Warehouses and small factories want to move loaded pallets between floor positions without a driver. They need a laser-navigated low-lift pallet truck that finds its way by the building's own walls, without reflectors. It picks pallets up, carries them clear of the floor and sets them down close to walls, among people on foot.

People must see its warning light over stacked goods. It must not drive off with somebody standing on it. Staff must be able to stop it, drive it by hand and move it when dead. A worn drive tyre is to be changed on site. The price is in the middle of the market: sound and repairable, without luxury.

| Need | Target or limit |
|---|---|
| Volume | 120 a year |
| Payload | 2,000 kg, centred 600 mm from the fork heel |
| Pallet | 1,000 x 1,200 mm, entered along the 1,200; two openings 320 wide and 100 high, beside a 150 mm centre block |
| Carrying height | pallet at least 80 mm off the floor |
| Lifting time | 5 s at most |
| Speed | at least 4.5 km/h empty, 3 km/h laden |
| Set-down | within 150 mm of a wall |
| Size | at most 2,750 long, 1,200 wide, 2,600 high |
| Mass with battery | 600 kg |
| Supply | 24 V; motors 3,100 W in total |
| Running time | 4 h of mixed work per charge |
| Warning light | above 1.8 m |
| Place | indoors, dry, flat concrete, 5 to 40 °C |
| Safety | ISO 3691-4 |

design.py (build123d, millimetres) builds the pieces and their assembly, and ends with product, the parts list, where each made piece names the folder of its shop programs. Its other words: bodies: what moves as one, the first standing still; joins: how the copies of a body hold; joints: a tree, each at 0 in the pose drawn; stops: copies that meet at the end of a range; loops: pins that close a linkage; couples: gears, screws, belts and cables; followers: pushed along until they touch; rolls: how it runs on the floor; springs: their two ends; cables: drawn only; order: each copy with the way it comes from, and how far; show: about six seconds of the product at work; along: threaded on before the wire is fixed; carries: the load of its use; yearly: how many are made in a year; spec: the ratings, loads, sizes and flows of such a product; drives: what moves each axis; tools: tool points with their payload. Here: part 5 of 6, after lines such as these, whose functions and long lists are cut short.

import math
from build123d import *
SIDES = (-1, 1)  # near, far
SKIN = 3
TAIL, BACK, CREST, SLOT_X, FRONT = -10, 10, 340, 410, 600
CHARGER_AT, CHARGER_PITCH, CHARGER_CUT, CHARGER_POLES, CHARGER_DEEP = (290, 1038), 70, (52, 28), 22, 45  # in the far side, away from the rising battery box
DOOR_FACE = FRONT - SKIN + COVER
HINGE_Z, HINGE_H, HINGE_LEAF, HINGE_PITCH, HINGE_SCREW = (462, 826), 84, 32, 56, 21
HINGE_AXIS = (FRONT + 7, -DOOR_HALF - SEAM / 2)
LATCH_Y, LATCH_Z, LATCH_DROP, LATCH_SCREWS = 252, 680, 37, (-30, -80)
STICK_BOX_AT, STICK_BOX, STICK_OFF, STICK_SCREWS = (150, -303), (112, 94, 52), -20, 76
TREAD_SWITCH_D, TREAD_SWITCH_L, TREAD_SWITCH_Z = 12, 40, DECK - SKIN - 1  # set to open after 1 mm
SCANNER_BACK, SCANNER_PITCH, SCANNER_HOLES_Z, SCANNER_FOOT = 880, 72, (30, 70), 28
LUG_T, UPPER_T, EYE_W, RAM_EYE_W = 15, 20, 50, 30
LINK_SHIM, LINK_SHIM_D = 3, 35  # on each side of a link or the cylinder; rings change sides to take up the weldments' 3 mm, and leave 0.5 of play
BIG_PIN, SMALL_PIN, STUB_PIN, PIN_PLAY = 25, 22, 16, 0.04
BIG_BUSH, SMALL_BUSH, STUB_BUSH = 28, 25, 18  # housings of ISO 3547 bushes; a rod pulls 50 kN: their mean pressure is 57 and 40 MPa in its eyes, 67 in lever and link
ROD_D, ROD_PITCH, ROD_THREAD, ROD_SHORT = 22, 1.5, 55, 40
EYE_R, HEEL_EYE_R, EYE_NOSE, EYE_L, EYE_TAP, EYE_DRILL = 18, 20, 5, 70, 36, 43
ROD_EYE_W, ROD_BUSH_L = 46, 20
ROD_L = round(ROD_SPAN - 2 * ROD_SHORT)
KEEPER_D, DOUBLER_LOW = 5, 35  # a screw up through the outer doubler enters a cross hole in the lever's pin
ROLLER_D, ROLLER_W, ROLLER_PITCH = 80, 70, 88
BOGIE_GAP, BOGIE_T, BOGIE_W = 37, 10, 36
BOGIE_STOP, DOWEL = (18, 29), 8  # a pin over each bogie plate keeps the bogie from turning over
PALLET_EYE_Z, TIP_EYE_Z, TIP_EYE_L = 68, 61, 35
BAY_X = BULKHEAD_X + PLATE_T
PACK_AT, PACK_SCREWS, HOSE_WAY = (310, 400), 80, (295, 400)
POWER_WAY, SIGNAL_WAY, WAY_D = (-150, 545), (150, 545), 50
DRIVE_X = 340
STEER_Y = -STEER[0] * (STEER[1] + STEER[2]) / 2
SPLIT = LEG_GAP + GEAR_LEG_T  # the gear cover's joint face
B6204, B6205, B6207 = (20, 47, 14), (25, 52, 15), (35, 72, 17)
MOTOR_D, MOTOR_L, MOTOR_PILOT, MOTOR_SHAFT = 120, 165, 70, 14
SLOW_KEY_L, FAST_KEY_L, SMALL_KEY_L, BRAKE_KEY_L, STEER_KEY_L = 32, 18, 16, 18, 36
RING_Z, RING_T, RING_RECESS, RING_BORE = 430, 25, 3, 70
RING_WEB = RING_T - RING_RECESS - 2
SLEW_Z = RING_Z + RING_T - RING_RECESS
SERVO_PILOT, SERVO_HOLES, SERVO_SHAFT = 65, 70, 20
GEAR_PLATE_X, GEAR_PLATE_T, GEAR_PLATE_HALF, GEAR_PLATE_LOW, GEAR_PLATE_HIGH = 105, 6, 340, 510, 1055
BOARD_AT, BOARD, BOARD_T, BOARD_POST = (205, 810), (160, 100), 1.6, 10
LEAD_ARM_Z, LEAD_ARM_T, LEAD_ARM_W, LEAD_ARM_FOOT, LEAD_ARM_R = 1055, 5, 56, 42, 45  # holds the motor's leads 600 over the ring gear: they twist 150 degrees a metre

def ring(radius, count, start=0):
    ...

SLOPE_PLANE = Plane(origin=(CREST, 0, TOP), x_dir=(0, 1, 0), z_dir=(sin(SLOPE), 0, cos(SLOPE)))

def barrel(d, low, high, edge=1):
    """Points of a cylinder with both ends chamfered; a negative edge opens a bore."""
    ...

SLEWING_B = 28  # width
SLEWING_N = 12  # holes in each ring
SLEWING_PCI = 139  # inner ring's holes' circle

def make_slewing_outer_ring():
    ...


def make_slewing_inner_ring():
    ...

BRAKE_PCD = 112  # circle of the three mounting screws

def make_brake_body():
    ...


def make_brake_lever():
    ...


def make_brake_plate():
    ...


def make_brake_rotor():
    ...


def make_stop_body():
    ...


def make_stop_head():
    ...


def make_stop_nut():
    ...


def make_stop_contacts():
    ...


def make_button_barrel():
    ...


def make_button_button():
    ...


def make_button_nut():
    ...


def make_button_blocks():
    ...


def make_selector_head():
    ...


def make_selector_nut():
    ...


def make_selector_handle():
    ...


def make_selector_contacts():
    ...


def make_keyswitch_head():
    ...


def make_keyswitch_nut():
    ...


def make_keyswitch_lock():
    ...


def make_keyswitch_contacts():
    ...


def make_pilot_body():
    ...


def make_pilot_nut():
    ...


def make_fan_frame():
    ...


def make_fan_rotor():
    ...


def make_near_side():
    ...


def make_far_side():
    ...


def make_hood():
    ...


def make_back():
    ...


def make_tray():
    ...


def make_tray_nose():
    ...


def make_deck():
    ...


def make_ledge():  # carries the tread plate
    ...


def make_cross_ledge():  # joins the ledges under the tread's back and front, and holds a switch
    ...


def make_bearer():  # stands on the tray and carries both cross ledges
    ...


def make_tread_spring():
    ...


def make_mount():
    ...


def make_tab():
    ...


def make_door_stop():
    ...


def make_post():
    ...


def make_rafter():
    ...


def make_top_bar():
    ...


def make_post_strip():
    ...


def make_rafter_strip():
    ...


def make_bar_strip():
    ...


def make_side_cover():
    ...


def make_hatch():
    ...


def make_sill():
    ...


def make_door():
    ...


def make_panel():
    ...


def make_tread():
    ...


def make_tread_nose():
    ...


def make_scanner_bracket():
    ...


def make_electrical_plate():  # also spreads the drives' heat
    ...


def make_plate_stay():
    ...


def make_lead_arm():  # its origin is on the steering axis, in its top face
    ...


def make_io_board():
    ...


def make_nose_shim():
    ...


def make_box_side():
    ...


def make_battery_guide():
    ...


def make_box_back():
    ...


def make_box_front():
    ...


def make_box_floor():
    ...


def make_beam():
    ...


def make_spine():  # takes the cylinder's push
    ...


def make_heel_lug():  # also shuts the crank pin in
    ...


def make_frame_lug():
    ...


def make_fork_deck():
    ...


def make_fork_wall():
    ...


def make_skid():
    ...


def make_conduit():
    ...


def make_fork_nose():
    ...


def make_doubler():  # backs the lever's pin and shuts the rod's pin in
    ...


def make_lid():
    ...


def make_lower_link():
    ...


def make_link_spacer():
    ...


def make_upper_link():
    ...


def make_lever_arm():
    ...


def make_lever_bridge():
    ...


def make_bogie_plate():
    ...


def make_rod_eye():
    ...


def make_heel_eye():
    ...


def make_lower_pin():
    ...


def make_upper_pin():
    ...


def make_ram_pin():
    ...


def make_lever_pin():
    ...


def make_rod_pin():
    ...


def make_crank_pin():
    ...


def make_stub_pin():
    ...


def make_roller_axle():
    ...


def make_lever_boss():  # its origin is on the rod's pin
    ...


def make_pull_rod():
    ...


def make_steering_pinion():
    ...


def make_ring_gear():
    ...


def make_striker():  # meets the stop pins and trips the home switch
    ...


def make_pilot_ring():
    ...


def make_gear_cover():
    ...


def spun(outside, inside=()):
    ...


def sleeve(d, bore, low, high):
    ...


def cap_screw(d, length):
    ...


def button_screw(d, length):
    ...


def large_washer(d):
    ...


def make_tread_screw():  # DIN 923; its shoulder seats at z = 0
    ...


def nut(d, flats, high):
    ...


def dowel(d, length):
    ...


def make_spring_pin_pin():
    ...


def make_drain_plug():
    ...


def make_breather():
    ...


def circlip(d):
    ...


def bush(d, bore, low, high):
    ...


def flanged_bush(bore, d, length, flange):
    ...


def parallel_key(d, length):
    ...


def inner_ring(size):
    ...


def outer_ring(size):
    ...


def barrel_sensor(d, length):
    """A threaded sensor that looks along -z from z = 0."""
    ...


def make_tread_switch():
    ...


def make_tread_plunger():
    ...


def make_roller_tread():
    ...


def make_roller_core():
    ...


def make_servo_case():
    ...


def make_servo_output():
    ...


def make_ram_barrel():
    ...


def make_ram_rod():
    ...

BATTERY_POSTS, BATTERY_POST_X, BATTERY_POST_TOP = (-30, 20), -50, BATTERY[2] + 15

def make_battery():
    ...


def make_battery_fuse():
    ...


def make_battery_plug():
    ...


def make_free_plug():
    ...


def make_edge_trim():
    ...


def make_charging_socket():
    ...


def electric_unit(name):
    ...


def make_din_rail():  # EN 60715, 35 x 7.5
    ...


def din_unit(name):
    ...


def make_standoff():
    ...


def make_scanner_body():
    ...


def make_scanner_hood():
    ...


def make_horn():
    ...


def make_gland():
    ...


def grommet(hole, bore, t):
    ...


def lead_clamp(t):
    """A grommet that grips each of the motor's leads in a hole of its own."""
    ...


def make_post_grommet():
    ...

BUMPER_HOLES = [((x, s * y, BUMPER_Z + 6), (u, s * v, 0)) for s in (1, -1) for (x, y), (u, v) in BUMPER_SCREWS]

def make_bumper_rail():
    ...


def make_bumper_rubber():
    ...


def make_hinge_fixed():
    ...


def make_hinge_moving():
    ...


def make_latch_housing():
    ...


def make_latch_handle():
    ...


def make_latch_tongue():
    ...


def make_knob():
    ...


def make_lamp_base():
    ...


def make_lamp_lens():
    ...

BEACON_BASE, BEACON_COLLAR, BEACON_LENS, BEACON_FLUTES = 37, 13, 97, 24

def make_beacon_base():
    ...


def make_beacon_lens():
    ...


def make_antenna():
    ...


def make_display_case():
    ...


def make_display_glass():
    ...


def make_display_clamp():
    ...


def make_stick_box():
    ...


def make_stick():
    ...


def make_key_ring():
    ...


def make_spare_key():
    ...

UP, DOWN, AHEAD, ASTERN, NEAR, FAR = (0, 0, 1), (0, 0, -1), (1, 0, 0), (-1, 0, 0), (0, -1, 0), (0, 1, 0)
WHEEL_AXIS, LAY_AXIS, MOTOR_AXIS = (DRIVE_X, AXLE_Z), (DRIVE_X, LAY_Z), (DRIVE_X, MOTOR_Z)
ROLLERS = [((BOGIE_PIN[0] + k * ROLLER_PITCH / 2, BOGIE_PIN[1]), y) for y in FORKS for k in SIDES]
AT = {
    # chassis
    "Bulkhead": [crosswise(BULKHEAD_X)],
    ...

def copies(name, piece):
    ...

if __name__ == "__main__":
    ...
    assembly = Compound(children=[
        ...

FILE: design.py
        *copies("Brake body", make_brake_body()),  # Brake body
        *copies("Brake plate", make_brake_plate()),  # Brake plate
        *copies("Brake rotor", make_brake_rotor()),  # Brake rotor
        *copies("Brake lever", make_brake_lever()),  # Brake lever
        *copies("Brake screw", cap_screw(6, 60)),  # Brake screw
        *copies("Gear cover", make_gear_cover()),  # Gear cover
        *copies("Gear cover screw", cap_screw(8, 65)),  # Gear cover screw
        *copies("Drain plug", make_drain_plug()),  # Drain plug
        *copies("Level plug", make_drain_plug()),  # Level plug
        *copies("Breather plug", make_breather()),  # Breather plug
        *copies("Dowel", dowel(8, 24)),  # Dowel
        *copies("Ring gear", make_ring_gear()),  # Ring gear
        *copies("Leg screw", cap_screw(8, 25)),  # Leg screw
        *copies("Striker", make_striker()),  # Striker
        *copies("Striker screw", cap_screw(6, 35)),  # Striker screw
        *copies("Lower lead clamp", lead_clamp(RING_WEB)),  # Lower lead clamp
        *copies("Slewing bearing outer ring", make_slewing_outer_ring()),  # Slewing bearing outer ring
        *copies("Slewing bearing inner ring", make_slewing_inner_ring()),  # Slewing bearing inner ring
        *copies("Pilot ring", make_pilot_ring()),  # Pilot ring
        *copies("Outer ring screw", cap_screw(8, 35)),  # Outer ring screw
        *copies("Inner ring screw", cap_screw(8, 35)),  # Inner ring screw
        *copies("Steering servo case", make_servo_case()),  # Steering servo case
        *copies("Steering servo output", make_servo_output()),  # Steering servo output
        *copies("Steering pinion", make_steering_pinion()),  # Steering pinion
        *copies("Steering key", parallel_key(SERVO_SHAFT, STEER_KEY_L)),  # Steering key
        *copies("Steering circlip", circlip(20)),  # Steering circlip
        *copies("Servo screw", cap_screw(6, 25)),  # Servo screw
        *copies("Box side", make_box_side()),  # Box side
        *copies("Box back", make_box_back()),  # Box back
        *copies("Box front", make_box_front()),  # Box front
        *copies("Box floor", make_box_floor()),  # Box floor
        *copies("Beam", make_beam()),  # Beam
        *copies("Spine", make_spine()),  # Spine
        *copies("Heel lug", make_heel_lug()),  # Heel lug
        *copies("Frame lug", make_frame_lug()),  # Frame lug
        *copies("Fork deck", make_fork_deck()),  # Fork deck
        *copies("Fork wall", make_fork_wall()),  # Fork wall
        *copies("Fork nose", make_fork_nose()),  # Fork nose
        *copies("Doubler", make_doubler()),  # Doubler
        *copies("Skid", make_skid()),  # Skid
        *copies("Conduit", make_conduit()),  # Conduit
        *copies("Tip sensor", barrel_sensor(18, TIP_EYE_L)),  # Tip sensor
        *copies("Tip sensor nut", nut(18, 24, 4)),  # Tip sensor nut
        *copies("Battery guide", make_battery_guide()),  # Battery guide
        *copies("Edge trim", make_edge_trim()),  # Edge trim
        *copies("Lid", make_lid()),  # Lid
        *copies("Lid screw", button_screw(6, 8)),  # Lid screw
        *copies("Battery", make_battery()),  # Battery
        *copies("Battery fuse", make_battery_fuse()),  # Battery fuse
        *copies("Battery fuse screw", cap_screw(10, 25)),  # Battery fuse screw
        *copies("Battery plug", make_battery_plug()),  # Battery plug
        *copies("Free plug", make_free_plug()),  # Free plug
        *copies("Plug screw", cap_screw(6, 25)),  # Plug screw
        *copies("Pallet sensor", barrel_sensor(18, 55)),  # Pallet sensor
        *copies("Pallet sensor nut", nut(18, 24, 4)),  # Pallet sensor nut
        *copies("Lower link", make_lower_link()),  # Lower link
        *copies("Link spacer", make_link_spacer()),  # Link spacer
        *copies("Lower link bush", flanged_bush(BIG_PIN, BIG_BUSH, 16.5, 35)),  # Lower link bush
        *copies("Upper link", make_upper_link()),  # Upper link
        *copies("Upper link bush", bush(BIG_BUSH, BIG_PIN, -UPPER_T / 2, UPPER_T / 2)),  # Upper link bush
        *copies("Lower pin", make_lower_pin()),  # Lower pin
        *copies("Upper pin", make_upper_pin()),  # Upper pin
        *copies("Ram pin", make_ram_pin()),  # Ram pin
        *copies("Pin circlip", circlip(25)),  # Pin circlip
        *copies("Link shim", sleeve(LINK_SHIM_D, BIG_PIN + 0.1, 0, LINK_SHIM)),  # Link shim
        *copies("Lift cylinder barrel", make_ram_barrel()),  # Lift cylinder barrel
        *copies("Lift cylinder rod", make_ram_rod()),  # Lift cylinder rod
        *copies("Crank pin", make_crank_pin()),  # Crank pin
        *copies("Pull rod", make_pull_rod()),  # Pull rod
        *copies("Rod eye", make_rod_eye()),  # Rod eye
        *copies("Rod eye bush", bush(SMALL_BUSH, SMALL_PIN, 0, ROD_BUSH_L)),  # Rod eye bush
        *copies("Rod nut", nut(ROD_D, 32, 11)),  # Rod nut
        *copies("Heel eye", make_heel_eye()),  # Heel eye
        *copies("Heel eye bush", bush(BIG_BUSH, BIG_PIN, -EYE_W / 2, EYE_W / 2)),  # Heel eye bush
        *copies("Heel nut", nut(ROD_D, 32, 11)),  # Heel nut
        *copies("Rod pin", make_rod_pin()),  # Rod pin
        *copies("Lever arm", make_lever_arm()),  # Lever arm
        *copies("Lever bridge", make_lever_bridge()),  # Lever bridge
        *copies("Lever boss", make_lever_boss()),  # Lever boss
        *copies("Lever bush", bush(BIG_BUSH, BIG_PIN, 0, LUG_T)),  # Lever bush
        *copies("Lever pin", make_lever_pin()),  # Lever pin
        *copies("Keeper screw", cap_screw(KEEPER_D, 25)),  # Keeper screw
        *copies("Bogie stop pin", dowel(8, 24)),  # Bogie stop pin
        *copies("Stub pin", make_stub_pin()),  # Stub pin
        *copies("Bogie plate", make_bogie_plate()),  # Bogie plate
        *copies("Bogie bush", flanged_bush(STUB_PIN, STUB_BUSH, 12, 24)),  # Bogie bush
        *copies("Roller axle", make_roller_axle()),  # Roller axle
        *copies("Axle spring pin", make_spring_pin_pin()),  # Axle spring pin
        *copies("Roller tread", make_roller_tread()),  # Roller tread
        *copies("Roller core", make_roller_core()),  # Roller core
        *copies("Roller bearing inner ring", inner_ring(B6204)),  # Roller bearing inner ring
        *copies("Roller bearing outer ring", outer_ring(B6204)),  # Roller bearing outer ring
        *copies("Roller shim", sleeve(28, 20.1, 0, BOGIE_GAP - ROLLER_W / 2)),  # Roller shim
        *copies("Electrical plate", make_electrical_plate()),  # Electrical plate
        *copies("Plate spacer", sleeve(20, 8.4, 0, GEAR_PLATE_X - BAY_X)),  # Plate spacer
        *copies("Plate screw", cap_screw(8, 30)),  # Plate screw
        *copies("Plate stay", make_plate_stay()),  # Plate stay
        *copies("Stay washer", large_washer(8)),  # Stay washer
        *copies("Stay screw", cap_screw(8, 20)),  # Stay screw
        *copies("Plate grommet", grommet(WAY_D, WAY_D - 6, GEAR_PLATE_T)),  # Plate grommet
        *copies("Main contactor", electric_unit("main contactor")),  # Main contactor
        *copies("Main fuse", electric_unit("fuse")),  # Main fuse
        *copies("Branch fuses", electric_unit("branch fuses")),  # Branch fuses
        *copies("Traction drive", electric_unit("traction")),  # Traction drive
        *copies("Pump contactor", electric_unit("pump contactor")),  # Pump contactor
        *copies("Steering drive", electric_unit("steering")),  # Steering drive
        *copies("Converter", electric_unit("converter")),  # Converter
        *copies("Navigation computer", electric_unit("computer")),  # Navigation computer
        *copies("Unit screw", cap_screw(4, 8)),  # Unit screw
        *copies("DIN rail", make_din_rail()),  # DIN rail
        *copies("Precharge relay", din_unit("precharge")),  # Precharge relay
        *copies("Safety controller", din_unit("safety")),  # Safety controller
        *copies("Wireless client", din_unit("wireless")),  # Wireless client
        *copies("Terminal strip", din_unit("terminals")),  # Terminal strip
        *copies("Standoff", make_standoff()),  # Standoff
        *copies("IO board", make_io_board()),  # IO board
        *copies("Board screw", cap_screw(3, 6)),  # Board screw
        *copies("Lead arm", make_lead_arm()),  # Lead arm
        *copies("Lead arm screw", cap_screw(6, 12)),  # Lead arm screw
        *copies("Upper lead clamp", lead_clamp(LEAD_ARM_T)),  # Upper lead clamp
        *copies("Near side", make_near_side()),  # Near side
        *copies("Far side", make_far_side()),  # Far side
        *copies("Hood", make_hood()),  # Hood
        *copies("Back", make_back()),  # Back
        *copies("Tray", make_tray()),  # Tray
        *copies("Tray nose", make_tray_nose()),  # Tray nose
        *copies("Deck", make_deck()),  # Deck
        *copies("Ledge", make_ledge()),  # Ledge
        *copies("Cross ledge", make_cross_ledge()),  # Cross ledge
        *copies("Bearer", make_bearer()),  # Bearer
        *copies("Nose shim", make_nose_shim()),  # Nose shim
        *copies("Nose washer", large_washer(10)),  # Nose washer
        *copies("Nose screw", cap_screw(10, 25)),  # Nose screw
        *copies("Mount", make_mount()),  # Mount
        *copies("Mount screw", cap_screw(8, 16)),  # Mount screw
        *copies("Tab", make_tab()),  # Tab
        *copies("Door stop", make_door_stop()),  # Door stop
        *copies("Post", make_post()),  # Post
        *copies("Rafter", make_rafter()),  # Rafter
        *copies("Top bar", make_top_bar()),  # Top bar
        *copies("Post grommet", make_post_grommet()),  # Post grommet
        *copies("Post strip", make_post_strip()),  # Post strip
        *copies("Rafter strip", make_rafter_strip()),  # Rafter strip
        *copies("Bar strip", make_bar_strip()),  # Bar strip
        *copies("Strip screw", button_screw(4, 6)),  # Strip screw
        *copies("Post lamp base", make_lamp_base()),  # Post lamp base
        *copies("Post lamp lens", make_lamp_lens()),  # Post lamp lens
        *copies("Lamp screw", cap_screw(4, 16)),  # Lamp screw
        *copies("Beacon base", make_beacon_base()),  # Beacon base
        *copies("Beacon lens", make_beacon_lens()),  # Beacon lens
        *copies("Beacon screw", cap_screw(4, 8)),  # Beacon screw
        *copies("Antenna", make_antenna()),  # Antenna
        *copies("Side cover", make_side_cover()),  # Side cover
        *copies("Hatch", make_hatch()),  # Hatch
        *copies("Cover screw", button_screw(8, 10)),  # Cover screw
        *copies("Sill", make_sill()),  # Sill
        *copies("Sill knob", make_knob()),  # Sill knob
        *copies("Door", make_door()),  # Door
        *copies("Hinge frame leaf", make_hinge_fixed()),  # Hinge frame leaf
        *copies("Hinge door leaf", make_hinge_moving()),  # Hinge door leaf
        *copies("Hinge screw", cap_screw(5, 8)),  # Hinge screw
        *copies("Latch housing", make_latch_housing()),  # Latch housing
        *copies("Latch handle", make_latch_handle()),  # Latch handle
        *copies("Latch tongue", make_latch_tongue()),  # Latch tongue
        *copies("Latch screw", cap_screw(4, 6)),  # Latch screw
        *copies("Control panel", make_panel()),  # Control panel
        *copies("Panel stud", spun(barrel(4, 0, 12, 0.3))),  # Panel stud
        *copies("Panel nut", nut(4, 7, 3.2)),  # Panel nut
        *copies("Button barrel", make_button_barrel()),  # Button barrel
        *copies("Button cap", make_button_button()),  # Button cap
        *copies("Button nut", make_button_nut()),  # Button nut
        *copies("Button blocks", make_button_blocks()),  # Button blocks
        *copies("Selector head", make_selector_head()),  # Selector head
        *copies("Selector handle", make_selector_handle()),  # Selector handle
        *copies("Selector nut", make_selector_nut()),  # Selector nut
        *copies("Selector contacts", make_selector_contacts()),  # Selector contacts
        *copies("Key switch head", make_keyswitch_head()),  # Key switch head
        *copies("Key switch lock", make_keyswitch_lock()),  # Key switch lock
        *copies("Key switch nut", make_keyswitch_nut()),  # Key switch nut
        *copies("Key switch contacts", make_keyswitch_contacts()),  # Key switch contacts
        *copies("Key ring", make_key_ring()),  # Key ring
        *copies("Spare key", make_spare_key()),  # Spare key
        *copies("Emergency stop body", make_stop_body()),  # Emergency stop body
        *copies("Emergency stop head", make_stop_head()),  # Emergency stop head
        *copies("Emergency stop nut", make_stop_nut()),  # Emergency stop nut
        *copies("Emergency stop contacts", make_stop_contacts()),  # Emergency stop contacts
        *copies("Fault lamp body", make_pilot_body()),  # Fault lamp body
        *copies("Fault lamp nut", make_pilot_nut()),  # Fault lamp nut
        *copies("Display case", make_display_case()),  # Display case
        *copies("Display glass", make_display_glass()),  # Display glass
        *copies("Display clamp", make_display_clamp()),  # Display clamp
        *copies("Joystick box", make_stick_box()),  # Joystick box
        *copies("Joystick", make_stick()),  # Joystick
        *copies("Joystick screw", cap_screw(5, 10)),  # Joystick screw
        *copies("Joystick grommet", grommet(16, 11, SKIN)),  # Joystick grommet
        *copies("Fan frame", make_fan_frame()),  # Fan frame
        *copies("Fan rotor", make_fan_rotor()),  # Fan rotor
        *copies("Fan screw", button_screw(4, 12)),  # Fan screw
        *copies("Fan nut", nut(4, 7, 3.2)),  # Fan nut
        *copies("Charging socket", make_charging_socket()),  # Charging socket
        *copies("Socket screw", button_screw(4, 10)),  # Socket screw
        *copies("Tread spring", make_tread_spring()),  # Tread spring
        *copies("Tread switch body", make_tread_switch()),  # Tread switch body
        *copies("Tread switch plunger", make_tread_plunger()),  # Tread switch plunger
        *copies("Tread switch nut", nut(TREAD_SWITCH_D, 18, 6)),  # Tread switch nut
        *copies("Tread plate", make_tread()),  # Tread plate
        *copies("Tread nose", make_tread_nose()),  # Tread nose
        *copies("Tread screw", make_tread_screw()),  # Tread screw
        *copies("Scanner bracket", make_scanner_bracket()),  # Scanner bracket
        *copies("Scanner body", make_scanner_body()),  # Scanner body
        *copies("Scanner hood", make_scanner_hood()),  # Scanner hood
        *copies("Scanner screw", cap_screw(5, 10)),  # Scanner screw
        *copies("Horn", make_horn()),  # Horn
        *copies("Tray screw", cap_screw(5, 8)),  # Tray screw
        *copies("Bumper gland", make_gland()),  # Bumper gland
        *copies("Bumper rail", make_bumper_rail()),  # Bumper rail
        *copies("Bumper rubber", make_bumper_rubber()),  # Bumper rubber
        *copies("Bumper screw", cap_screw(5, 10)),  # Bumper screw
    ])

YELLOW, BLACK, TREAD = "#f7a50f paint", "#222225 paint", "#38363a paint"
S235, S355, DC01, C45, ALLOY, CASE = "mild steel S235", "structural steel S355", "steel DC01", "steel C45", "alloy steel 42CrMo4", "case-hardening steel 16MnCr5"
LINED, GALVANISED = "mild steel strip with PTFE fabric lining", "galvanised steel DX51D"
CASTOR = "spring-loaded swivel castor, top plate 104 x 104, 125 x 40 polyurethane, 300 kg, 215 high unloaded, preload 400 N, 50 N/mm, travel 20"
SPRING_BRAKE = "spring-applied brake 16 N m, 24 V, bore 20, 128 x 48.4, with latching, monitored hand release"
TREAD_SWITCH = "plunger limit switch M12 x 1, 2 NC with positive opening, travel 4"
COARSE = {3: 0.5, 4: 0.7, 5: 0.8, 6: 1, 8: 1.25, 10: 1.5}


def made(folder, material, finish, **more):
    return {"folder": folder, "material": material, "finish": finish, **more}


def bought(name, material, finish, grams, **more):
    return {"bought": name, "material": material, "finish": finish, "grams": grams, **more}


def male(d, start, end, pitch=None):
    return {"male": True, "d": d, "pitch": pitch or COARSE[d], "from": start, "to": end}


def female(d, start, end, pitch=None):
    return {**male(d, start, end, pitch), "male": False}


def hinge_threads(way, face):
    return [female(5, (face - HINGE_AXIS[0], way * HINGE_SCREW, s * HINGE_PITCH / 2), (0, way * HINGE_SCREW, s * HINGE_PITCH / 2)) for s in SIDES]

PIECES = {
    "Bulkhead": made("bulkhead", S355, BLACK),
    "Web": made("web", S355, BLACK),
    "Nose tie": made("nose_tie", S355, BLACK),
    "Rib": made("rib", S355, BLACK),
    "Drive plate": made("drive_plate", S355, BLACK),
    "Castor plate": made("castor_plate", S355, BLACK),
    "Gusset": made("gusset", S355, BLACK),
    "Chassis lug": made("chassis_lug", S355, BLACK),
    "Switch bracket": made("switch_bracket", S355, BLACK),
    "Lift limit switch": bought("inductive proximity switch M12 x 1, 24 V, 4 mm", "brass", "nickel", 35, threads=[male(12, (0, 0, 55), (0, 0, 0), 1)]),
    "Limit switch nut": {"bought": "ISO4035 M12x1"},
    "Bulkhead grommet": bought("rubber grommet 50 x 44 x 10", "rubber", "black rubber", 11),
    "Stop pin": made("stop_pin", ALLOY, "steel"),
    "Home switch": bought("inductive proximity switch M8 x 1, 24 V, 2.5 mm", "stainless steel", "stainless steel", 20, threads=[male(8, (0, 0, 55), (0, 0, 0), 1)]),
    "Home switch nut": {"bought": "ISO4035 M8x1"},
    "Castor shim": made("castor_shim", GALVANISED, "zinc steel"),
    "Castor top": bought(CASTOR, "steel", "#c9b53a paint", 750),
    "Castor fork": bought(CASTOR, "steel", "#c9b53a paint", 1900),
    "Castor wheel": bought(CASTOR, "polyurethane on cast iron", "#8a2a1c plastic", 1400),
    "Castor screw": {"bought": "ISO4762 M10x25"},
    "Power pack": bought("hydraulic power pack 24 V 1.2 kW, 3.5 l/min, relief valve 160 bar, check valve, lowering solenoid with flow valve and hand override, 1 l tank", "aluminium and steel", "dark grey paint", 9000, threads=[female(10, (s * PACK_SCREWS / 2, 0, 0), (s * PACK_SCREWS / 2, 18, 0)) for s in SIDES]),
    "Power pack screw": {"bought": "ISO4762 M10x25"},
    "Gear leg": made("gear_leg", S355, BLACK),
    "Leg tie": made("leg_tie", S355, BLACK),
    "Plain leg": made("plain_leg", S355, BLACK),
    "Plain leg screw": {"bought": "ISO4762 M8x35"},
    "Wheel shaft": made("wheel_shaft", ALLOY, "steel"),
    "Wheel hub": bought("drive wheel 230 x 75, polyurethane vulcanised on a cast iron centre, bore 55, five holes on 80, 1200 kg", "cast iron", "dark grey paint", 4100),
    "Tyre": bought("drive wheel 230 x 75, polyurethane vulcanised on a cast iron centre, bore 55, five holes on 80, 1200 kg", "polyurethane", "#8a2a1c plastic", 1700),
    "Wheel screw": {"bought": "ISO4762 M10x30"},
    "Wheel bearing inner ring": {"bought": "BEARING 6205"},
    "Wheel bearing outer ring": {"bought": "BEARING 6205"},
    "Locating bearing inner ring": bought("deep groove ball bearing 6207-2RS, 35 x 72 x 17, static 15.3 kN", "bearing steel", "ground steel", 100),
    "Locating bearing outer ring": bought("deep groove ball bearing 6207-2RS, 35 x 72 x 17, static 15.3 kN", "bearing steel", "ground steel", 190),
    "Bearing retainer": made("bearing_retainer", S355, "steel"),
    "Retainer screw": {"bought": "ISO4762 M6x12"},
    "Shaft seal": bought("rotary shaft seal 40 x 62 x 7, type A, nbr", "rubber", "black rubber", 26),
    "Shaft circlip": bought("shaft circlip DIN 471 25 x 1.2, groove 23.9 x 1.3", "spring steel", "blackened spring steel", 1.8, flexible=True),
    "Locating circlip": bought("shaft circlip DIN 471 35 x 1.5, groove 33 x 1.6", "spring steel", "blackened spring steel", 4, flexible=True),
    "Slow gear circlip": bought("shaft circlip DIN 471 30 x 1.5, groove 28.6 x 1.6", "spring steel", "blackened spring steel", 3.3, flexible=True),
    "Slow gear": made("slow_gear", CASE, "steel"),
    "Slow gear key": bought("parallel key DIN 6885 A 8 x 7 x 32", "steel C45", "steel", 13.4),
    "Layshaft": made("layshaft", CASE, "steel"),
    "Fast gear": made("fast_gear", CASE, "steel"),
    "Fast gear key": bought("parallel key DIN 6885 A 8 x 7 x 18", "steel C45", "steel", 7.2),
    "Layshaft bearing inner ring": {"bought": "BEARING 6204"},
    "Layshaft bearing outer ring": {"bought": "BEARING 6204"},
    "Sealing cap": bought("gearbox sealing cap 40 x 7, nbr on a steel cup", "rubber", "black rubber", 12),
    "Traction motor case": bought("brushless servo motor 24 V 1.5 kW, 3000 rpm, 4.8 N m, peak 12 N m, with safety-rated encoder, oil seal and second shaft end", "steel and aluminium", "black paint", 8150, threads=[female(6, (x, y, MOTOR_L), (x, y, MOTOR_L - 14)) for x, y in ring(BRAKE_PCD / 2, 3, 90)]),
    "Traction motor shaft": bought("brushless servo motor 24 V 1.5 kW, 3000 rpm, 4.8 N m, peak 12 N m, with safety-rated encoder, oil seal and second shaft end", "steel", "steel", 800),
    "Motor screw": {"bought": "ISO4762 M8x25"},
    "Motor pinion": made("motor_pinion", CASE, "steel"),
    "Motor key": bought("parallel key DIN 6885 A 5 x 5 x 16", "steel C45", "steel", 3.0),
    "Motor circlip": bought("shaft circlip DIN 471 14 x 1, groove 13.4 x 1.1", "spring steel", "blackened spring steel", 0.6, flexible=True),
    "Brake key": bought("parallel key DIN 6885 A 6 x 6 x 18", "steel C45", "steel", 4.7),
    "Brake circlip": bought("shaft circlip DIN 471 20 x 1.2, groove 19 x 1.3", "spring steel", "blackened spring steel", 1.3, flexible=True),
    "Brake body": bought(SPRING_BRAKE, "mild steel S235", "zinc steel", 1718),
    "Brake plate": bought(SPRING_BRAKE, "mild steel S235", "nitrided grey steel", 626),
    "Brake rotor": bought(SPRING_BRAKE, "steel hub, aluminium disc with linings", "black linings", 255),
    "Brake lever": bought(SPRING_BRAKE, "steel", "zinc steel", 130),
    "Brake screw": {"bought": "ISO4762 M6x60"},
    "Gear cover": made("gear_cover", "aluminium 6061-T6", "aluminium"),
    "Gear cover screw": {"bought": "ISO4762 M8x65"},
    "Drain plug": bought("screw plug M10 x 1 with captive sealing ring, hexagon socket 5", "steel", "zinc steel", 8, threads=[male(10, (0, 0, 0), (0, 0, -7), 1)]),
    "Level plug": bought("screw plug M10 x 1 with captive sealing ring, hexagon socket 5", "steel", "zinc steel", 8, threads=[male(10, (0, 0, 0), (0, 0, -7), 1)]),
    "Breather plug": bought("filler and breather plug M10 x 1 with captive sealing ring", "brass", "brass", 22, threads=[male(10, (0, 0, 0), (0, 0, -7), 1)]),
    "Dowel": {"bought": "ISO2338 8x24"},
    "Ring gear": made("ring_gear", C45, "steel"),
    "Leg screw": {"bought": "ISO4762 M8x25"},
    "Striker": made("striker", C45, "blackened steel"),
    "Striker screw": {"bought": "ISO4762 M6x35"},
    "Lower lead clamp": bought("slit strain-relief grommet 70 x 20 for five leads", "rubber", "black rubber", 105),
    "Slewing bearing outer ring": bought("bolted crossed roller bearing 115 x 240 x 28, static 135 kN", "bearing steel", "ground steel", 3971),
    "Slewing bearing inner ring": bought("bolted crossed roller bearing 115 x 240 x 28, static 135 kN", "bearing steel", "ground steel", 2829, threads=[female(8, (x, y, SLEWING_B), (x, y, 0)) for x, y in ring(SLEWING_PCI / 2, SLEWING_N)]),
    "Pilot ring": made("pilot_ring", C45, "blackened steel"),
    "Outer ring screw": {"bought": "ISO4762 M8x35"},
    "Inner ring screw": {"bought": "ISO4762 M8x35"},
    "Steering servo case": bought("servo gear motor 24 V 400 W with safety-rated absolute encoder and planetary reducer 35:1, 41 N m, 86 rpm", "aluminium and steel", "black paint", 3600),
    "Steering servo output": bought("servo gear motor 24 V 400 W with safety-rated absolute encoder and planetary reducer 35:1, 41 N m, 86 rpm", "steel", "steel", 500),
    "Steering pinion": made("steering_pinion", CASE, "steel"),
    "Steering key": bought("parallel key DIN 6885 A 6 x 6 x 36", "steel C45", "steel", 9.8),
    "Steering circlip": bought("shaft circlip DIN 471 20 x 1.2, groove 19 x 1.3", "spring steel", "blackened spring steel", 1.3, flexible=True),
    "Servo screw": {"bought": "ISO4762 M6x25"},
    "Box side": made("box_side", S355, BLACK),
    "Box back": made("box_back", S355, BLACK),
    "Box front": made("box_front", S355, BLACK),
    "Box floor": made("box_floor", S355, BLACK),
    "Beam": made("beam", S355, BLACK),
    "Spine": made("spine", S355, BLACK),
    "Heel lug": made("heel_lug", S355, BLACK),
    "Frame lug": made("frame_lug", S355, BLACK),
    "Fork deck": made("fork_deck", S355, BLACK),
    "Fork wall": made("fork_wall", S355, BLACK),
    "Fork nose": made("fork_nose", S355, BLACK),
    "Doubler": made("doubler", S355, BLACK),
    "Skid": made("skid", S355, BLACK),
    "Conduit": made("conduit", S235, BLACK),
    "Tip sensor": bought("photoelectric distance sensor M18 x 1, short, 24 V, two outputs set to 300 and 200 mm, with test input", "brass", "nickel", 40, threads=[male(18, (0, 0, TIP_EYE_L), (0, 0, 0), 1)]),
    "Tip sensor nut": bought("lock nut M18 x 1, 24 across flats", "brass", "nickel", 8, threads=[female(18, (0, 0, 0), (0, 0, 4), 1)]),
    "Battery guide": made("battery_guide", S235, BLACK),
    "Edge trim": bought("clip-on edge trim for 6 mm plate, 120 long", "rubber", "black rubber", 14),
    "Lid": made("lid", DC01, BLACK),
    "Lid screw": {"bought": "ISO7380 M6x8", "finish": "blackened steel"},
    "Battery": bought("lithium iron phosphate traction battery 24 V 160 Ah, peak 200 A, with management system, in a sealed steel case 195 x 660 x 500, at most 45 kg", "lithium iron phosphate cells, plastics and steel", "dark grey paint", 45000,
                      threads=[female(10, (BATTERY_POST_X, BATTERY_POSTS[1], BATTERY_POST_TOP), (BATTERY_POST_X, BATTERY_POSTS[1], BATTERY_POST_TOP - 18))]),
    "Battery fuse": bought("battery terminal fuse 200 A in a covered holder", "copper and plastics", "black plastic", 110),
    "Battery fuse screw": {"bought": "ISO4762 M10x25"},
    "Battery plug": bought("battery connector pair with pull grip, 2 poles, 175 A", "polycarbonate", "#27306b plastic", 160),
    "Free plug": bought("battery connector pair with pull grip, 2 poles, 175 A", "polycarbonate", "#27306b plastic", 200),
    "Plug screw": {"bought": "ISO4762 M6x25"},
    "Pallet sensor": bought("diffuse photoelectric sensor M18 x 1, 24 V, 100 mm", "brass", "nickel", 60, threads=[male(18, (0, 0, 55), (0, 0, 0), 1)]),
    "Pallet sensor nut": bought("lock nut M18 x 1, 24 across flats", "brass", "nickel", 8, threads=[female(18, (0, 0, 0), (0, 0, 4), 1)]),
    "Lower link": made("lower_link", S355, BLACK),
    "Link spacer": made("link_spacer", S355, BLACK),
    "Lower link bush": bought("flanged high-load dry bush 25 x 28 x 16.5, flange 35, 180 MPa swinging", LINED, "tin-plated steel", 19),
    "Upper link": made("upper_link", S355, BLACK),
    "Upper link bush": bought("dry plain bush ISO 3547, 25 x 28 x 20", "mild steel strip with sintered bronze and PTFE lining", "tin-plated steel", 19),
    "Lower pin": made("lower_pin", ALLOY, "steel"),
    "Upper pin": made("upper_pin", ALLOY, "steel"),
    "Ram pin": made("ram_pin", ALLOY, "steel"),
    "Pin circlip": bought("shaft circlip DIN 471 25 x 1.2, groove 23.9 x 1.3", "spring steel", "blackened spring steel", 1.8, flexible=True),
    "Link shim": bought("shim rings DIN 988 25 x 35, two of 1 mm and two of 0.5", "steel", "steel", 11),
    "Lift cylinder barrel": bought("hydraulic cylinder 50/30 x 120, single-acting, eye ends for 25 mm pins, G3/8, 180 bar", "steel", "black paint", 3300),
    "Lift cylinder rod": bought("hydraulic cylinder 50/30 x 120, single-acting, eye ends for 25 mm pins, G3/8, 180 bar", "steel, hard chromed", "chrome", 2200),
    "Crank pin": made("crank_pin", ALLOY, "steel"),
    "Pull rod": made("pull_rod", ALLOY, "zinc steel", threads=[{**male(ROD_D, (0, 0, s * (ROD_L / 2 - ROD_THREAD)), (0, 0, s * ROD_L / 2), ROD_PITCH), "left": s > 0} for s in SIDES]),
    "Rod eye": made("rod_eye", ALLOY, "zinc steel", threads=[female(ROD_D, (EYE_L, 0, 0), (EYE_L - EYE_TAP, 0, 0), ROD_PITCH)]),
    "Rod eye bush": bought("high-load dry bush ISO 3547, 22 x 25 x 20, 180 MPa swinging", LINED, "tin-plated steel", 17),
    "Rod nut": bought("hexagon thin nut DIN 439 M22 x 1.5", "steel", "zinc steel", 42, threads=[female(ROD_D, (0, 0, 0), (0, 0, 11), ROD_PITCH)]),
    "Heel eye": made("heel_eye", ALLOY, "zinc steel", threads=[{**female(ROD_D, (EYE_L, 0, 0), (EYE_L - EYE_TAP, 0, 0), ROD_PITCH), "left": True}]),
    "Heel eye bush": bought("high-load dry bush ISO 3547, 25 x 28 x 50, 180 MPa swinging", LINED, "tin-plated steel", 46),
    "Heel nut": bought("hexagon thin nut DIN 439 M22 x 1.5, left-hand", "steel", "zinc steel", 42, threads=[{**female(ROD_D, (0, 0, 0), (0, 0, 11), ROD_PITCH), "left": True}]),
    "Rod pin": made("rod_pin", ALLOY, "steel"),
    "Lever arm": made("lever_arm", S355, BLACK),
    "Lever bridge": made("lever_bridge", S355, BLACK),
    "Lever boss": made("lever_boss", S355, BLACK),
    "Lever bush": bought("high-load dry bush ISO 3547, 25 x 28 x 15, 180 MPa swinging", LINED, "tin-plated steel", 14),
    "Lever pin": made("lever_pin", ALLOY, "steel"),
    "Keeper screw": {"bought": "ISO4762 M5x25"},
    "Bogie stop pin": {"bought": "ISO2338 8x24"},
    "Stub pin": made("stub_pin", ALLOY, "steel"),
    "Bogie plate": made("bogie_plate", S355, "zinc steel"),
    "Bogie bush": bought("flanged composite bush 16 x 18 x 12, flange 24", "mild steel strip with sintered bronze and PTFE lining", "tin-plated steel", 6),
    "Roller axle": made("roller_axle", ALLOY, "steel"),
    "Axle spring pin": bought("slotted spring pin ISO 8752 4 x 30, heavy duty, 11.24 kN", "spring steel", "oiled spring steel", 1.77),
    "Roller tread": bought("load roller 80 x 70, polyurethane on a steel core with seats for two 6204, 700 kg", "polyurethane", "#e2c49c plastic", 200),
    "Roller core": bought("load roller 80 x 70, polyurethane on a steel core with seats for two 6204, 700 kg", "steel", "#d98a1f paint", 630),
    "Roller bearing inner ring": {"bought": "BEARING 6204"},
    "Roller bearing outer ring": {"bought": "BEARING 6204"},
    "Roller shim": bought("shim ring DIN 988 20 x 28 x 2", "steel", "steel", 4.7),
    "Electrical plate": made("electrical_plate", "aluminium 6061-T6", "aluminium"),
    "Plate spacer": bought("spacer sleeve 20 x 8.4 x 15", "aluminium", "aluminium", 10.5),
    "Plate screw": {"bought": "ISO4762 M8x30"},
    "Plate stay": made("plate_stay", "aluminium 6061-T6", "aluminium"),
    "Stay washer": bought("large washer ISO 7093 M8, 24 x 2", "steel", "zinc steel", 6.2),
    "Stay screw": {"bought": "ISO4762 M8x20"},
    "Plate grommet": bought("rubber grommet 50 x 44 x 6", "rubber", "black rubber", 8),
    "Main contactor": bought("DC contactor 24 V 200 A, coil 24 V 0.5 A, with mirror contact", "aluminium and plastics", "black plastic", 650),
    "Main fuse": bought("covered fuse holder: 160 A main, 63 A charging, 20 A controls", "aluminium and plastics", "black plastic", 160),
    "Branch fuses": bought("covered fuse holder: 80 A pump, 30 A steering", "aluminium and plastics", "black plastic", 110),
    "Traction drive": bought("servo drive 24 V 80 A, peak 200 A, CANopen, logic supply, encoder output, safe torque off, safe brake output", "aluminium and plastics", "aluminium", 1700),
    "Pump contactor": bought("DC contactor 24 V 100 A, coil 24 V 0.4 A", "aluminium and plastics", "black plastic", 480),
    "Steering drive": bought("servo drive 24 V 22 A, peak 60 A, CANopen, logic supply, encoder output, safe torque off", "aluminium and plastics", "aluminium", 600),
    "Converter": bought("isolated DC converter 18-36 V to 24 V 12 A, with remote on", "aluminium and plastics", "aluminium", 750),
    "Navigation computer": bought("fanless industrial computer 24 V 40 W, Ethernet and CAN", "aluminium and plastics", "dark grey paint", 1800),
    "Unit screw": {"bought": "ISO4762 M4x8"},
    "DIN rail": bought("DIN rail 35 x 7.5 x 340", "steel", "zinc steel", 117),
    "Precharge relay": bought("precharge relay 24 V with resistor 10 ohm, DIN rail clip", "pa66", "grey plastic", 160),
    "Safety controller": bought("safety controller 24 V, two channels, with speed monitor for two encoders, relay outputs and Ethernet, DIN rail clip", "pc", "#e8c510 plastic", 700),
    "Wireless client": bought("wireless LAN client 24 V 6 W, DIN rail clip", "aluminium", "dark grey paint", 380),
    "Terminal strip": bought("terminal strip, 20 ways, 2.5 mm2, DIN rail clip", "pa66", "grey plastic", 220),
    "Standoff": bought("hexagon standoff M3 x 10, male-female, 5.5 across flats, brass", "brass", "brass", 2, threads=[male(3, (0, 0, 0), (0, 0, -6)), female(3, (0, 0, BOARD_POST), (0, 0, BOARD_POST - 6))]),
    "IO board": made("io_board", "FR4", "green plastic"),
    "Board screw": {"bought": "ISO4762 M3x6"},
    "Lead arm": made("lead_arm", S235, BLACK),
    "Lead arm screw": {"bought": "ISO4762 M6x12"},
    "Upper lead clamp": bought("slit strain-relief grommet 70 x 5 for five leads", "rubber", "black rubber", 42),
    "Near side": made("near_side", S235, YELLOW),
    "Far side": made("far_side", S235, YELLOW),
    "Hood": made("hood", S235, YELLOW),
    "Back": made("back", S235, YELLOW),
    "Tray": made("tray", S235, YELLOW),
    "Tray nose": made("tray_nose", S235, YELLOW),
    "Deck": made("deck", S235, YELLOW),
    "Ledge": made("ledge", S235, YELLOW),
    "Cross ledge": made("cross_ledge", S235, YELLOW),
    "Bearer": made("bearer", S235, YELLOW),
    "Nose shim": made("nose_shim", GALVANISED, "zinc steel"),
    "Nose washer": bought("large washer ISO 7093 M10, 30 x 2.5", "steel", "zinc steel", 12.2),
    "Nose screw": {"bought": "ISO4762 M10x25"},
    "Mount": made("mount", S235, YELLOW),
    "Mount screw": {"bought": "ISO4762 M8x16"},
    "Tab": made("tab", S235, YELLOW),
    "Door stop": made("door_stop", S235, YELLOW),
    "Post": made("post", S235, YELLOW),
    "Rafter": made("rafter", S235, YELLOW),
    "Top bar": made("top_bar", S235, YELLOW),
    "Post grommet": bought("oval rubber grommet 60 x 24 x 3", "rubber", "black rubber", 5),
    "Post strip": made("post_strip", DC01, YELLOW),
    "Rafter strip": made("rafter_strip", DC01, YELLOW),
    "Bar strip": made("bar_strip", DC01, YELLOW),
    "Strip screw": {"bought": "ISO7380 M4x6"},
    "Post lamp base": bought("LED marker lamp 116 x 40, red-amber, 24 V 2 W", "abs", "black plastic", 35),
    "Post lamp lens": bought("LED marker lamp 116 x 40, red-amber, 24 V 2 W", "pc", "#8f2a10 plastic", 45),
    "Lamp screw": {"bought": "ISO4762 M4x16"},
    "Beacon base": bought("LED beacon 90 mm, 24 V 5 W, base for three screws M4", "abs", "black plastic", 160, threads=[female(82, (0, 0, BEACON_BASE), (0, 0, BEACON_BASE - 12), 2)]),
    "Beacon lens": bought("amber screw-on lens for beacon 90 mm", "pc", "#f2931a plastic", 90, threads=[male(82, (0, 0, 0), (0, 0, -8), 2)]),
    "Beacon screw": {"bought": "ISO4762 M4x8"},
    "Antenna": bought("whip antenna 2.4 GHz, 220 mm, stud M8 x 1", "steel", "dark grey paint", 35, threads=[male(8, (0, 0, 0), (0, 0, -8), 1)]),
    "Side cover": made("side_cover", DC01, YELLOW),
    "Hatch": made("hatch", DC01, YELLOW),
    "Cover screw": {"bought": "ISO7380 M8x10", "finish": "blackened steel"},
    "Sill": made("sill", DC01, YELLOW),
    "Sill knob": bought("knurled thumb screw M8 x 10, head 20", "steel and pa6", "black plastic", 12, threads=[male(8, (0, 0, 0), (0, 0, -10))]),
    "Door": made("door", DC01, YELLOW),
    "Hinge frame leaf": bought("cabinet hinge 64 x 84, zinc die-cast, tapped M5 from behind", "zinc", "black paint", 170, threads=hinge_threads(-1, FRONT)),
    "Hinge door leaf": bought("cabinet hinge 64 x 84, zinc die-cast, tapped M5 from behind", "zinc", "black paint", 140, threads=hinge_threads(1, DOOR_FACE)),
    "Hinge screw": {"bought": "ISO4762 M5x8"},
    "Latch housing": bought("flush cabinet latch 28 x 120 with quarter-turn tongue", "zinc", "chrome", 120, threads=[female(4, (0, z, 0), (0, z, 5)) for z in LATCH_SCREWS]),
    "Latch handle": bought("flush cabinet latch 28 x 120 with quarter-turn tongue", "zinc", "chrome", 42),
    "Latch tongue": bought("flush cabinet latch 28 x 120 with quarter-turn tongue", "steel", "zinc steel", 37),
    "Latch screw": {"bought": "ISO4762 M4x6"},
    "Control panel": made("control_panel", DC01, "#77797d paint"),
    "Panel stud": {"bought": "STUD M4x12"},
    "Panel nut": {"bought": "ISO4032 M4"},
    "Button barrel": bought("industrial push button 22 mm, momentary, flush, 1 NO", "pa66", "black plastic", 12, threads=[male(22, (0, 0, -1), (0, 0, -14), 1.5)]),
    "Button cap": bought("industrial push button 22 mm, momentary, flush, 1 NO", "pc", "black plastic", 2.5),
    "Button nut": bought("industrial push button 22 mm, momentary, flush, 1 NO", "pa66", "grey plastic", 3, threads=[female(22, (0, 0, -2), (0, 0, -7), 1.5)]),
    "Button blocks": bought("industrial push button 22 mm, momentary, flush, 1 NO", "pa66", "grey plastic", 19),
    "Selector head": bought("panel selector switch 22 mm, 2 positions, maintained, 1 NO", "pa6", "#4a4c50 plastic", 12, threads=[male(22, (0, 0, -2), (0, 0, -16), 1.5)]),
    "Selector handle": bought("panel selector switch 22 mm, 2 positions, maintained, 1 NO", "pa6", "black plastic", 7),
    "Selector nut": bought("panel selector switch 22 mm, 2 positions, maintained, 1 NO", "pa6", "grey plastic", 2.5, threads=[female(22, (0, 0, -2), (0, 0, -6.87), 1.5)]),
    "Selector contacts": bought("panel selector switch 22 mm, 2 positions, maintained, 1 NO", "pa6", "grey plastic", 20),
    "Key switch head": bought("panel key switch 22 mm, 2 positions, maintained, 1 NO", "pa6", "black plastic", 12, threads=[male(22, (0, 0, -2), (0, 0, -16), 1.5)]),
    "Key switch lock": bought("panel key switch 22 mm, 2 positions, maintained, 1 NO", "zinc alloy", "nickel", 24),
    "Key switch nut": bought("panel key switch 22 mm, 2 positions, maintained, 1 NO", "pa6", "grey plastic", 2.5, threads=[female(22, (0, 0, -2), (0, 0, -6.87), 1.5)]),
    "Key switch contacts": bought("panel key switch 22 mm, 2 positions, maintained, 1 NO", "pa6", "grey plastic", 20),
    "Key ring": bought("split ring 24 mm, wire 1.6", "spring steel", "nickel", 1.1),
    "Spare key": bought("spare key for the key switch", "brass", "nickel", 9),
    "Emergency stop body": bought("emergency stop button 22 mm, 30 mm head, twist release, 2 NC", "pa6", "black plastic", 14, threads=[male(22, (0, 0, -13), (0, 0, -0.5), 1.5)]),
    "Emergency stop head": bought("emergency stop button 22 mm, 30 mm head, twist release, 2 NC", "pa6", "red plastic", 10),
    "Emergency stop nut": bought("emergency stop button 22 mm, 30 mm head, twist release, 2 NC", "pa6", "grey plastic", 4, threads=[female(22, (0, 0, -8), (0, 0, -2), 1.5)]),
    "Emergency stop contacts": bought("emergency stop button 22 mm, 30 mm head, twist release, 2 NC", "pa6", "grey plastic", 28),
    "Fault lamp body": bought("signal lamp with buzzer 22 mm, LED, 24 V AC/DC, red, screw terminals", "pa6", "red plastic", 17.3, threads=[male(22, (0, 0, 0), (0, 0, -27.3), 1.5)]),
    "Fault lamp nut": bought("signal lamp with buzzer 22 mm, LED, 24 V AC/DC, red, screw terminals", "pa6", "black plastic", 2, threads=[female(22, (0, 0, -2), (0, 0, -7), 1.5)]),
    "Display case": bought("touch display 4.3 inch, 24 V 4 W", "abs", "#d8d5c8 plastic", 230),
    "Display glass": bought("touch display 4.3 inch, 24 V 4 W", "glass", "#f2f5f7 plastic", 15),
    "Display clamp": bought("clip-on panel frame for the display", "pa6", "black plastic", 12),
    "Joystick box": bought("two-axis joystick in a case, 24 V, CAN, spring-centred, with enabling button and brass inserts M5", "abs", "black plastic", 420, threads=[female(5, (s * STICK_SCREWS / 2, 0, 0), (s * STICK_SCREWS / 2, 0, 9)) for s in SIDES]),
    "Joystick": bought("two-axis joystick in a case, 24 V, CAN, spring-centred, with enabling button and brass inserts M5", "pa6", "black plastic", 20),
    "Joystick screw": {"bought": "ISO4762 M5x10"},
    "Joystick grommet": bought("rubber grommet 16 x 11 x 3", "rubber", "black rubber", 1.5),
    "Fan frame": bought("axial fan 80 x 80 x 25, 24 V, 64 m3/h", "pbt, glass-filled", "black plastic", 43.5),
    "Fan rotor": bought("axial fan 80 x 80 x 25, 24 V, 64 m3/h", "pbt, glass-filled", "dark grey plastic", 30),
    "Fan screw": {"bought": "ISO7380 M4x12"},
    "Fan nut": {"bought": "ISO4032 M4"},
    "Charging socket": bought("charging socket, 2 poles, 24 V 50 A, with two pilot contacts that the plug opens, flanged, brass inserts M4", "polycarbonate", "red plastic", 90, threads=[female(4, (s * CHARGER_PITCH / 2, 0, 0), (s * CHARGER_PITCH / 2, 0, 7)) for s in SIDES]),
    "Socket screw": {"bought": "ISO7380 M4x10"},
    "Tread spring": made("tread_spring", "stainless steel 304", "stainless steel"),
    "Tread switch body": bought(TREAD_SWITCH, "brass", "nickel", 30, threads=[male(TREAD_SWITCH_D, (0, 0, TREAD_SWITCH_L), (0, 0, 0), 1)]),
    "Tread switch plunger": bought(TREAD_SWITCH, "stainless steel", "stainless steel", 3),
    "Tread switch nut": {"bought": "ISO4035 M12x1"},
    "Tread plate": made("tread_plate", S235, TREAD),
    "Tread nose": made("tread_nose", S235, TREAD),
    "Tread screw": bought("pan head screw with shoulder DIN 923 M6 x 6", "steel", "blackened steel", 7, threads=[male(6, (0, 0, 0), (0, 0, -9))]),
    "Scanner bracket": made("scanner_bracket", S235, BLACK),
    "Scanner body": bought("safety laser scanner 270 degrees, 24 V 8 W, with contour data for navigation", "aluminium", "#e3cc12 paint", 1000, threads=[female(5, (0, s * SCANNER_PITCH / 2, z), (9, s * SCANNER_PITCH / 2, z)) for z in SCANNER_HOLES_Z for s in SIDES]),
    "Scanner hood": bought("safety laser scanner 270 degrees, 24 V 8 W, with contour data for navigation", "pc", "black plastic", 200),
    "Scanner screw": {"bought": "ISO4762 M5x10"},
    "Horn": bought("electronic warning horn 24 V 0.4 A with foot", "steel", "black paint", 230),
    "Tray screw": {"bought": "ISO4762 M5x8"},
    "Bumper gland": {"bought": "GLAND M16", "finish": "black plastic"},
    "Bumper rail": bought("safety contact edge 28 x 34 on an aluminium carrier rail, bent to order, two channels, 24 V", "aluminium", "#e9e4da paint", 900, threads=[female(5, at, [a - 9 * w for a, w in zip(at, way)]) for at, way in BUMPER_HOLES]),
    "Bumper rubber": bought("safety contact edge 28 x 34 on an aluminium carrier rail, bent to order, two channels, 24 V", "rubber EPDM", "#333336 rubber", 1100),
    "Bumper screw": {"bought": "ISO4762 M5x10"},
}


def of(*names):
    """Copies: all of a name, or (name, numbers)."""
    lists = [(name, range(1, len(AT[name]) + 1)) if isinstance(name, str) else name for name in names]
    return [f"{name}-{number}" for name, numbers in lists for number in numbers]


def share(names, part, parts=2):
    """So many names' copies, split evenly: part 0 is the near fork's share."""
    return [(name, range(part * len(AT[name]) // parts + 1, (part + 1) * len(AT[name]) // parts + 1)) for name in names]


def each(first, second, how):
    """Joins copy to copy; the shorter list is spread evenly over the longer."""
    a, b = of(first), of(second)
    count = max(len(a), len(b))
    return [[a[k * len(a) // count], b[k * len(b) // count], how] for k in range(count)]


def hinge(name, on, at, axis, moves=None, **more):
    return {"name": name, "type": "hinge", "on": on, "moves": moves or name, "at": list(at), "axis": list(axis), **more}


def pin(at, y=0):
    return [at[0], y, at[1]]


def put(name, way=None, travel=80, back=False):
    """Steps that bring copies in from a way; without one, each comes along its own z axis."""
    steps = {}
    for copy in of(name):
        kind, number = copy.rsplit("-", 1)
        axis = Plane(AT[kind][int(number) - 1]).z_dir * (-1 if back else 1)
        steps.setdefault(way or tuple(round(v, 4) + 0 for v in axis), []).append(copy)
    return [{"put": names, "from": list(axis), "travel": travel} for axis, names in steps.items()]


def led(name, *moves):
    """A step that brings copies in by several moves, listed from their place outward."""
    return [{"put": of(name), "path": [list(move) for move in moves]}]


def unit(names, way, travel=120):
    """The parts of one bought unit come together."""
    return [{"put": of(*names), "from": list(way), "travel": travel}]


def group(name, steps, way, travel):
    return [{"group": name, "steps": steps}, {"put": [f"@{name}"], "from": list(way), "travel": travel}]


def first(*names):
    return [{"put": of(*names)}]


def bearing(name, number):
    return [(f"{name} bearing {part} ring", [number]) for part in ("inner", "outer")]


HANDS, PINS = ("near", "far"), ("Lower pin", "Upper pin", "Ram pin")
NORMAL = tuple(round(v, 4) for v in SLOPE_PLANE.z_dir)
BEHIND = tuple(-v for v in NORMAL)

BODIES = {
    "chassis": of("Bulkhead"),
    "drive unit": of("Gear leg", "Leg tie", "Plain leg", "Plain leg screw", "Wheel bearing outer ring", "Locating bearing outer ring", "Bearing retainer", "Retainer screw", "Shaft seal", "Layshaft bearing outer ring", "Sealing cap",
                     "Traction motor case", "Motor screw", "Brake body", "Brake plate", "Brake screw", "Gear cover", "Gear cover screw", "Drain plug", "Level plug", "Breather plug", "Dowel", "Ring gear", "Leg screw", "Striker", "Striker screw",
                     "Lower lead clamp", "Slewing bearing outer ring", "Outer ring screw"),
    "drive wheel": of("Wheel shaft", "Wheel hub", "Tyre", "Wheel screw", "Wheel bearing inner ring", "Locating bearing inner ring", "Shaft circlip", "Locating circlip", "Slow gear", "Slow gear key", "Slow gear circlip"),
    "layshaft": of("Layshaft", "Fast gear", "Fast gear key", "Layshaft bearing inner ring"),
    "traction rotor": of("Traction motor shaft", "Motor pinion", "Motor key", "Motor circlip", "Brake key", "Brake rotor", "Brake circlip"),
    "brake release": of("Brake lever"),
    "steering pinion": of("Steering servo output", "Steering pinion", "Steering key", "Steering circlip"),
    "fork frame": of("Box side", "Box back", "Box front", "Box floor", "Beam", "Spine", "Heel lug", "Frame lug", "Fork deck", "Fork wall", "Fork nose", "Doubler", "Skid", "Conduit", "Tip sensor", "Tip sensor nut",
                     "Battery guide", "Edge trim", "Lid", "Lid screw", "Battery", "Battery fuse", "Battery fuse screw", "Battery plug", "Plug screw", "Pallet sensor", "Pallet sensor nut", "Lever pin", "Keeper screw",
                     *share((*PINS, "Pin circlip", "Link shim"), 1)),
    "battery plug": of("Free plug"),
    "cylinder": of("Lift cylinder barrel"),
    "ram": of("Lift cylinder rod"),
    **{f"{hand} {body}": of(*share(names, k)) for k, hand in enumerate(HANDS) for body, names in {
        "lower link": ("Lower link", "Link spacer", "Lower link bush", "Crank pin"),
        "upper link": ("Upper link", "Upper link bush"),
        "rod": ("Pull rod", "Rod eye", "Rod eye bush", "Rod nut", "Heel eye", "Heel eye bush", "Heel nut"),
        "lever": ("Lever arm", "Lever bridge", "Lever boss", "Lever bush", "Rod pin", "Stub pin", "Bogie stop pin"),
        "bogie": ("Bogie plate", "Bogie bush", "Roller axle", "Axle spring pin", "Roller bearing inner ring", "Roller shim"),
        "castor": ("Castor fork",),
        "castor wheel": ("Castor wheel",),
        "button": ("Button cap",),
        "selector": ("Selector handle",)}.items()},
    **{f"roller {k + 1}": of(*share(("Roller tread", "Roller core", "Roller bearing outer ring"), k, len(ROLLERS))) for k in range(len(ROLLERS))},
    "door": of("Door", "Hinge door leaf", "Latch housing", "Latch screw", *share(("Hinge screw",), 1)),
    "latch": of("Latch handle", "Latch tongue"),
    "tread": of("Tread plate", "Tread nose"),
    **{f"tread switch {number}": of(("Tread switch plunger", [number])) for number in (1, 2)},
    "emergency stop": of("Emergency stop head"),
    "key": of("Key switch lock", "Key ring", "Spare key"),  # ring and spare key dangle
    "joystick": of("Joystick"),
    "fan": of("Fan rotor"),
}

JOINS = [
    # chassis
    *[join for name in ("Web", "Rib", "Drive plate", "Castor plate", "Chassis lug", "Switch bracket") for join in each(name, "Bulkhead", "weld")],
    *[join for name in ("Drive plate", "Castor plate", "Gusset", "Nose tie") for join in each(name, "Web", "weld")],
    *each("Gusset", "Castor plate", "weld"), *each("Rib", "Drive plate", "weld"),
    *each("Stop pin", "Drive plate", "press"),
    # cabinet
    *[join for side in ("Near side", "Far side") for name in ("Hood", "Back", "Tray", "Tray nose") for join in each(name, side, "weld")],
    *[join for k, side in enumerate(("Near side", "Far side")) for name in (*share(("Deck", "Mount"), k), ("Tab", range(4 * k + 1, 4 * k + 5))) for join in each(name, side, "weld")],
    *[join for name in ("Back", "Deck", "Ledge", ("Cross ledge", (1,)), "Bearer", "Door stop", "Post", ("Tab", range(9, 15))) for join in each(name, "Hood", "weld")],
    *each("Tray nose", "Tray", "weld"), *each("Ledge", "Deck", "weld"), *each("Rafter", "Post", "weld"), *each("Top bar", "Rafter", "weld"),
    *[join for name in ("Ledge", "Bearer") for number in (1, 2) for join in each(name, ("Cross ledge", [number]), "weld")], *each("Bearer", "Tray", "weld"),
    *each("Tread nose", "Tread plate", "weld"),
    *each("Panel stud", "Control panel", "press"),  # self-clinching studs
    *each("Key ring", "Key switch lock", "linked"), *each("Spare key", "Key ring", "linked"),
    *[join for name in ("Precharge relay", "Safety controller", "Wireless client", "Terminal strip") for join in each(name, "DIN rail", "clamp")],
    *each("Display clamp", "Display case", "clamp"),
    # fork frame
    *[join for name in ("Box back", "Box front", "Box floor", "Beam") for join in each(name, "Box side", "weld")],
    *[join for name in ("Box back", "Box front", "Heel lug", "Fork wall") for join in each(name, "Box floor", "weld")],
    *[join for name in ("Beam", "Spine", "Heel lug", "Frame lug") for join in each(name, "Box front", "weld")],
    *[join for name in ("Fork deck", "Fork wall", "Heel lug") for join in each(name, "Box back", "weld")],
    *[join for name in ("Fork wall", "Fork nose", "Doubler", "Skid") for join in each(name, "Fork deck", "weld")],
    *each("Spine", "Beam", "weld"), *each("Doubler", "Fork wall", "weld"), *each("Fork nose", "Fork wall", "weld"),
    *each("Conduit", ("Fork wall", (2, 3)), "weld"), *each("Battery guide", "Box side", "weld"),
    *each("Battery", "Box floor", "rests"), *each("Edge trim", "Box front", "clamp"),
    # linkage
    *each("Link spacer", "Lower link", "weld"), *each("Lever bridge", "Lever arm", "weld"), *each("Lever boss", "Lever arm", "weld"), *each("Lever boss", "Lever bridge", "weld"),
    *each("Bogie stop pin", "Lever arm", "press"),
    *[[f"Lower link bush-{4 * fork + 2 * eye + plate + 1}", f"Lower link-{2 * fork + plate + 1}", "press"] for fork in (0, 1) for eye in (0, 1) for plate in (0, 1)],
    *each("Upper link bush", "Upper link", "press"), *each("Rod eye bush", "Rod eye", "press"), *each("Heel eye bush", "Heel eye", "press"),
    *each("Lever bush", "Lever arm", "press"), *each("Stub pin", "Lever arm", "press"), *each("Bogie bush", "Bogie plate", "press"),
    *[[f"Axle spring pin-{4 * fork + 2 * axle + plate + 1}", f"Bogie plate-{2 * fork + plate + 1}", "press"] for fork in (0, 1) for axle in (0, 1) for plate in (0, 1)], *each("Axle spring pin", "Roller axle", "press"),
    *each("Roller bearing outer ring", "Roller core", "press"),
    *[[f"Pin circlip-{2 * k + end}", name, "press"] for k, name in enumerate(of(*share(PINS, 0), *share(PINS, 1))) for end in (1, 2)],  # a circlip springs into its groove and grips the floor
    # drive unit
    *each("Lower lead clamp", "Ring gear", "press"), *each("Upper lead clamp", "Lead arm", "press"),
    *each("Leg tie", "Gear leg", "weld"), *each("Shaft seal", "Gear leg", "press"), *each("Sealing cap", "Gear leg", "press"),
    *[join for name in ("Wheel bearing inner ring", "Locating bearing inner ring", "Slow gear") for join in each(name, "Wheel shaft", "press")],
    *each("Layshaft bearing inner ring", "Layshaft", "press"), *each("Fast gear", "Layshaft", "press"), *each("Motor pinion", "Traction motor shaft", "press"), *each("Steering pinion", "Steering servo output", "press"),
    *each(("Dowel", range(1, 5)), "Gear leg", "press"), *each(("Dowel", (5, 6)), "Leg tie", "press"), *each(("Dowel", (7,)), "Striker", "press"),
]

BOGIE_TOUCH, BOGIE_STOP_WAY = math.degrees(math.asin((BOGIE_W + DOWEL) / 2 / math.hypot(*BOGIE_STOP))), math.degrees(math.atan2(*BOGIE_STOP[::-1]))
BOGIE_RANGE = [round(touch - BOGIE_STOP_WAY, 1) for touch in (BOGIE_TOUCH, 180 - BOGIE_TOUCH)]
JOINTS = [
    hinge("steering", "chassis", (DRIVE_X, 0, SLEW_Z), UP, "drive unit", range=[-90, 90]),
    hinge("steering pinion", "chassis", (DRIVE_X, STEER_Y, RING_Z), UP),
    hinge("traction", "drive unit", pin(WHEEL_AXIS), FAR, "drive wheel"),
    hinge("layshaft", "drive unit", pin(LAY_AXIS, SPLIT), FAR),
    hinge("traction rotor", "drive unit", pin(MOTOR_AXIS), FAR),
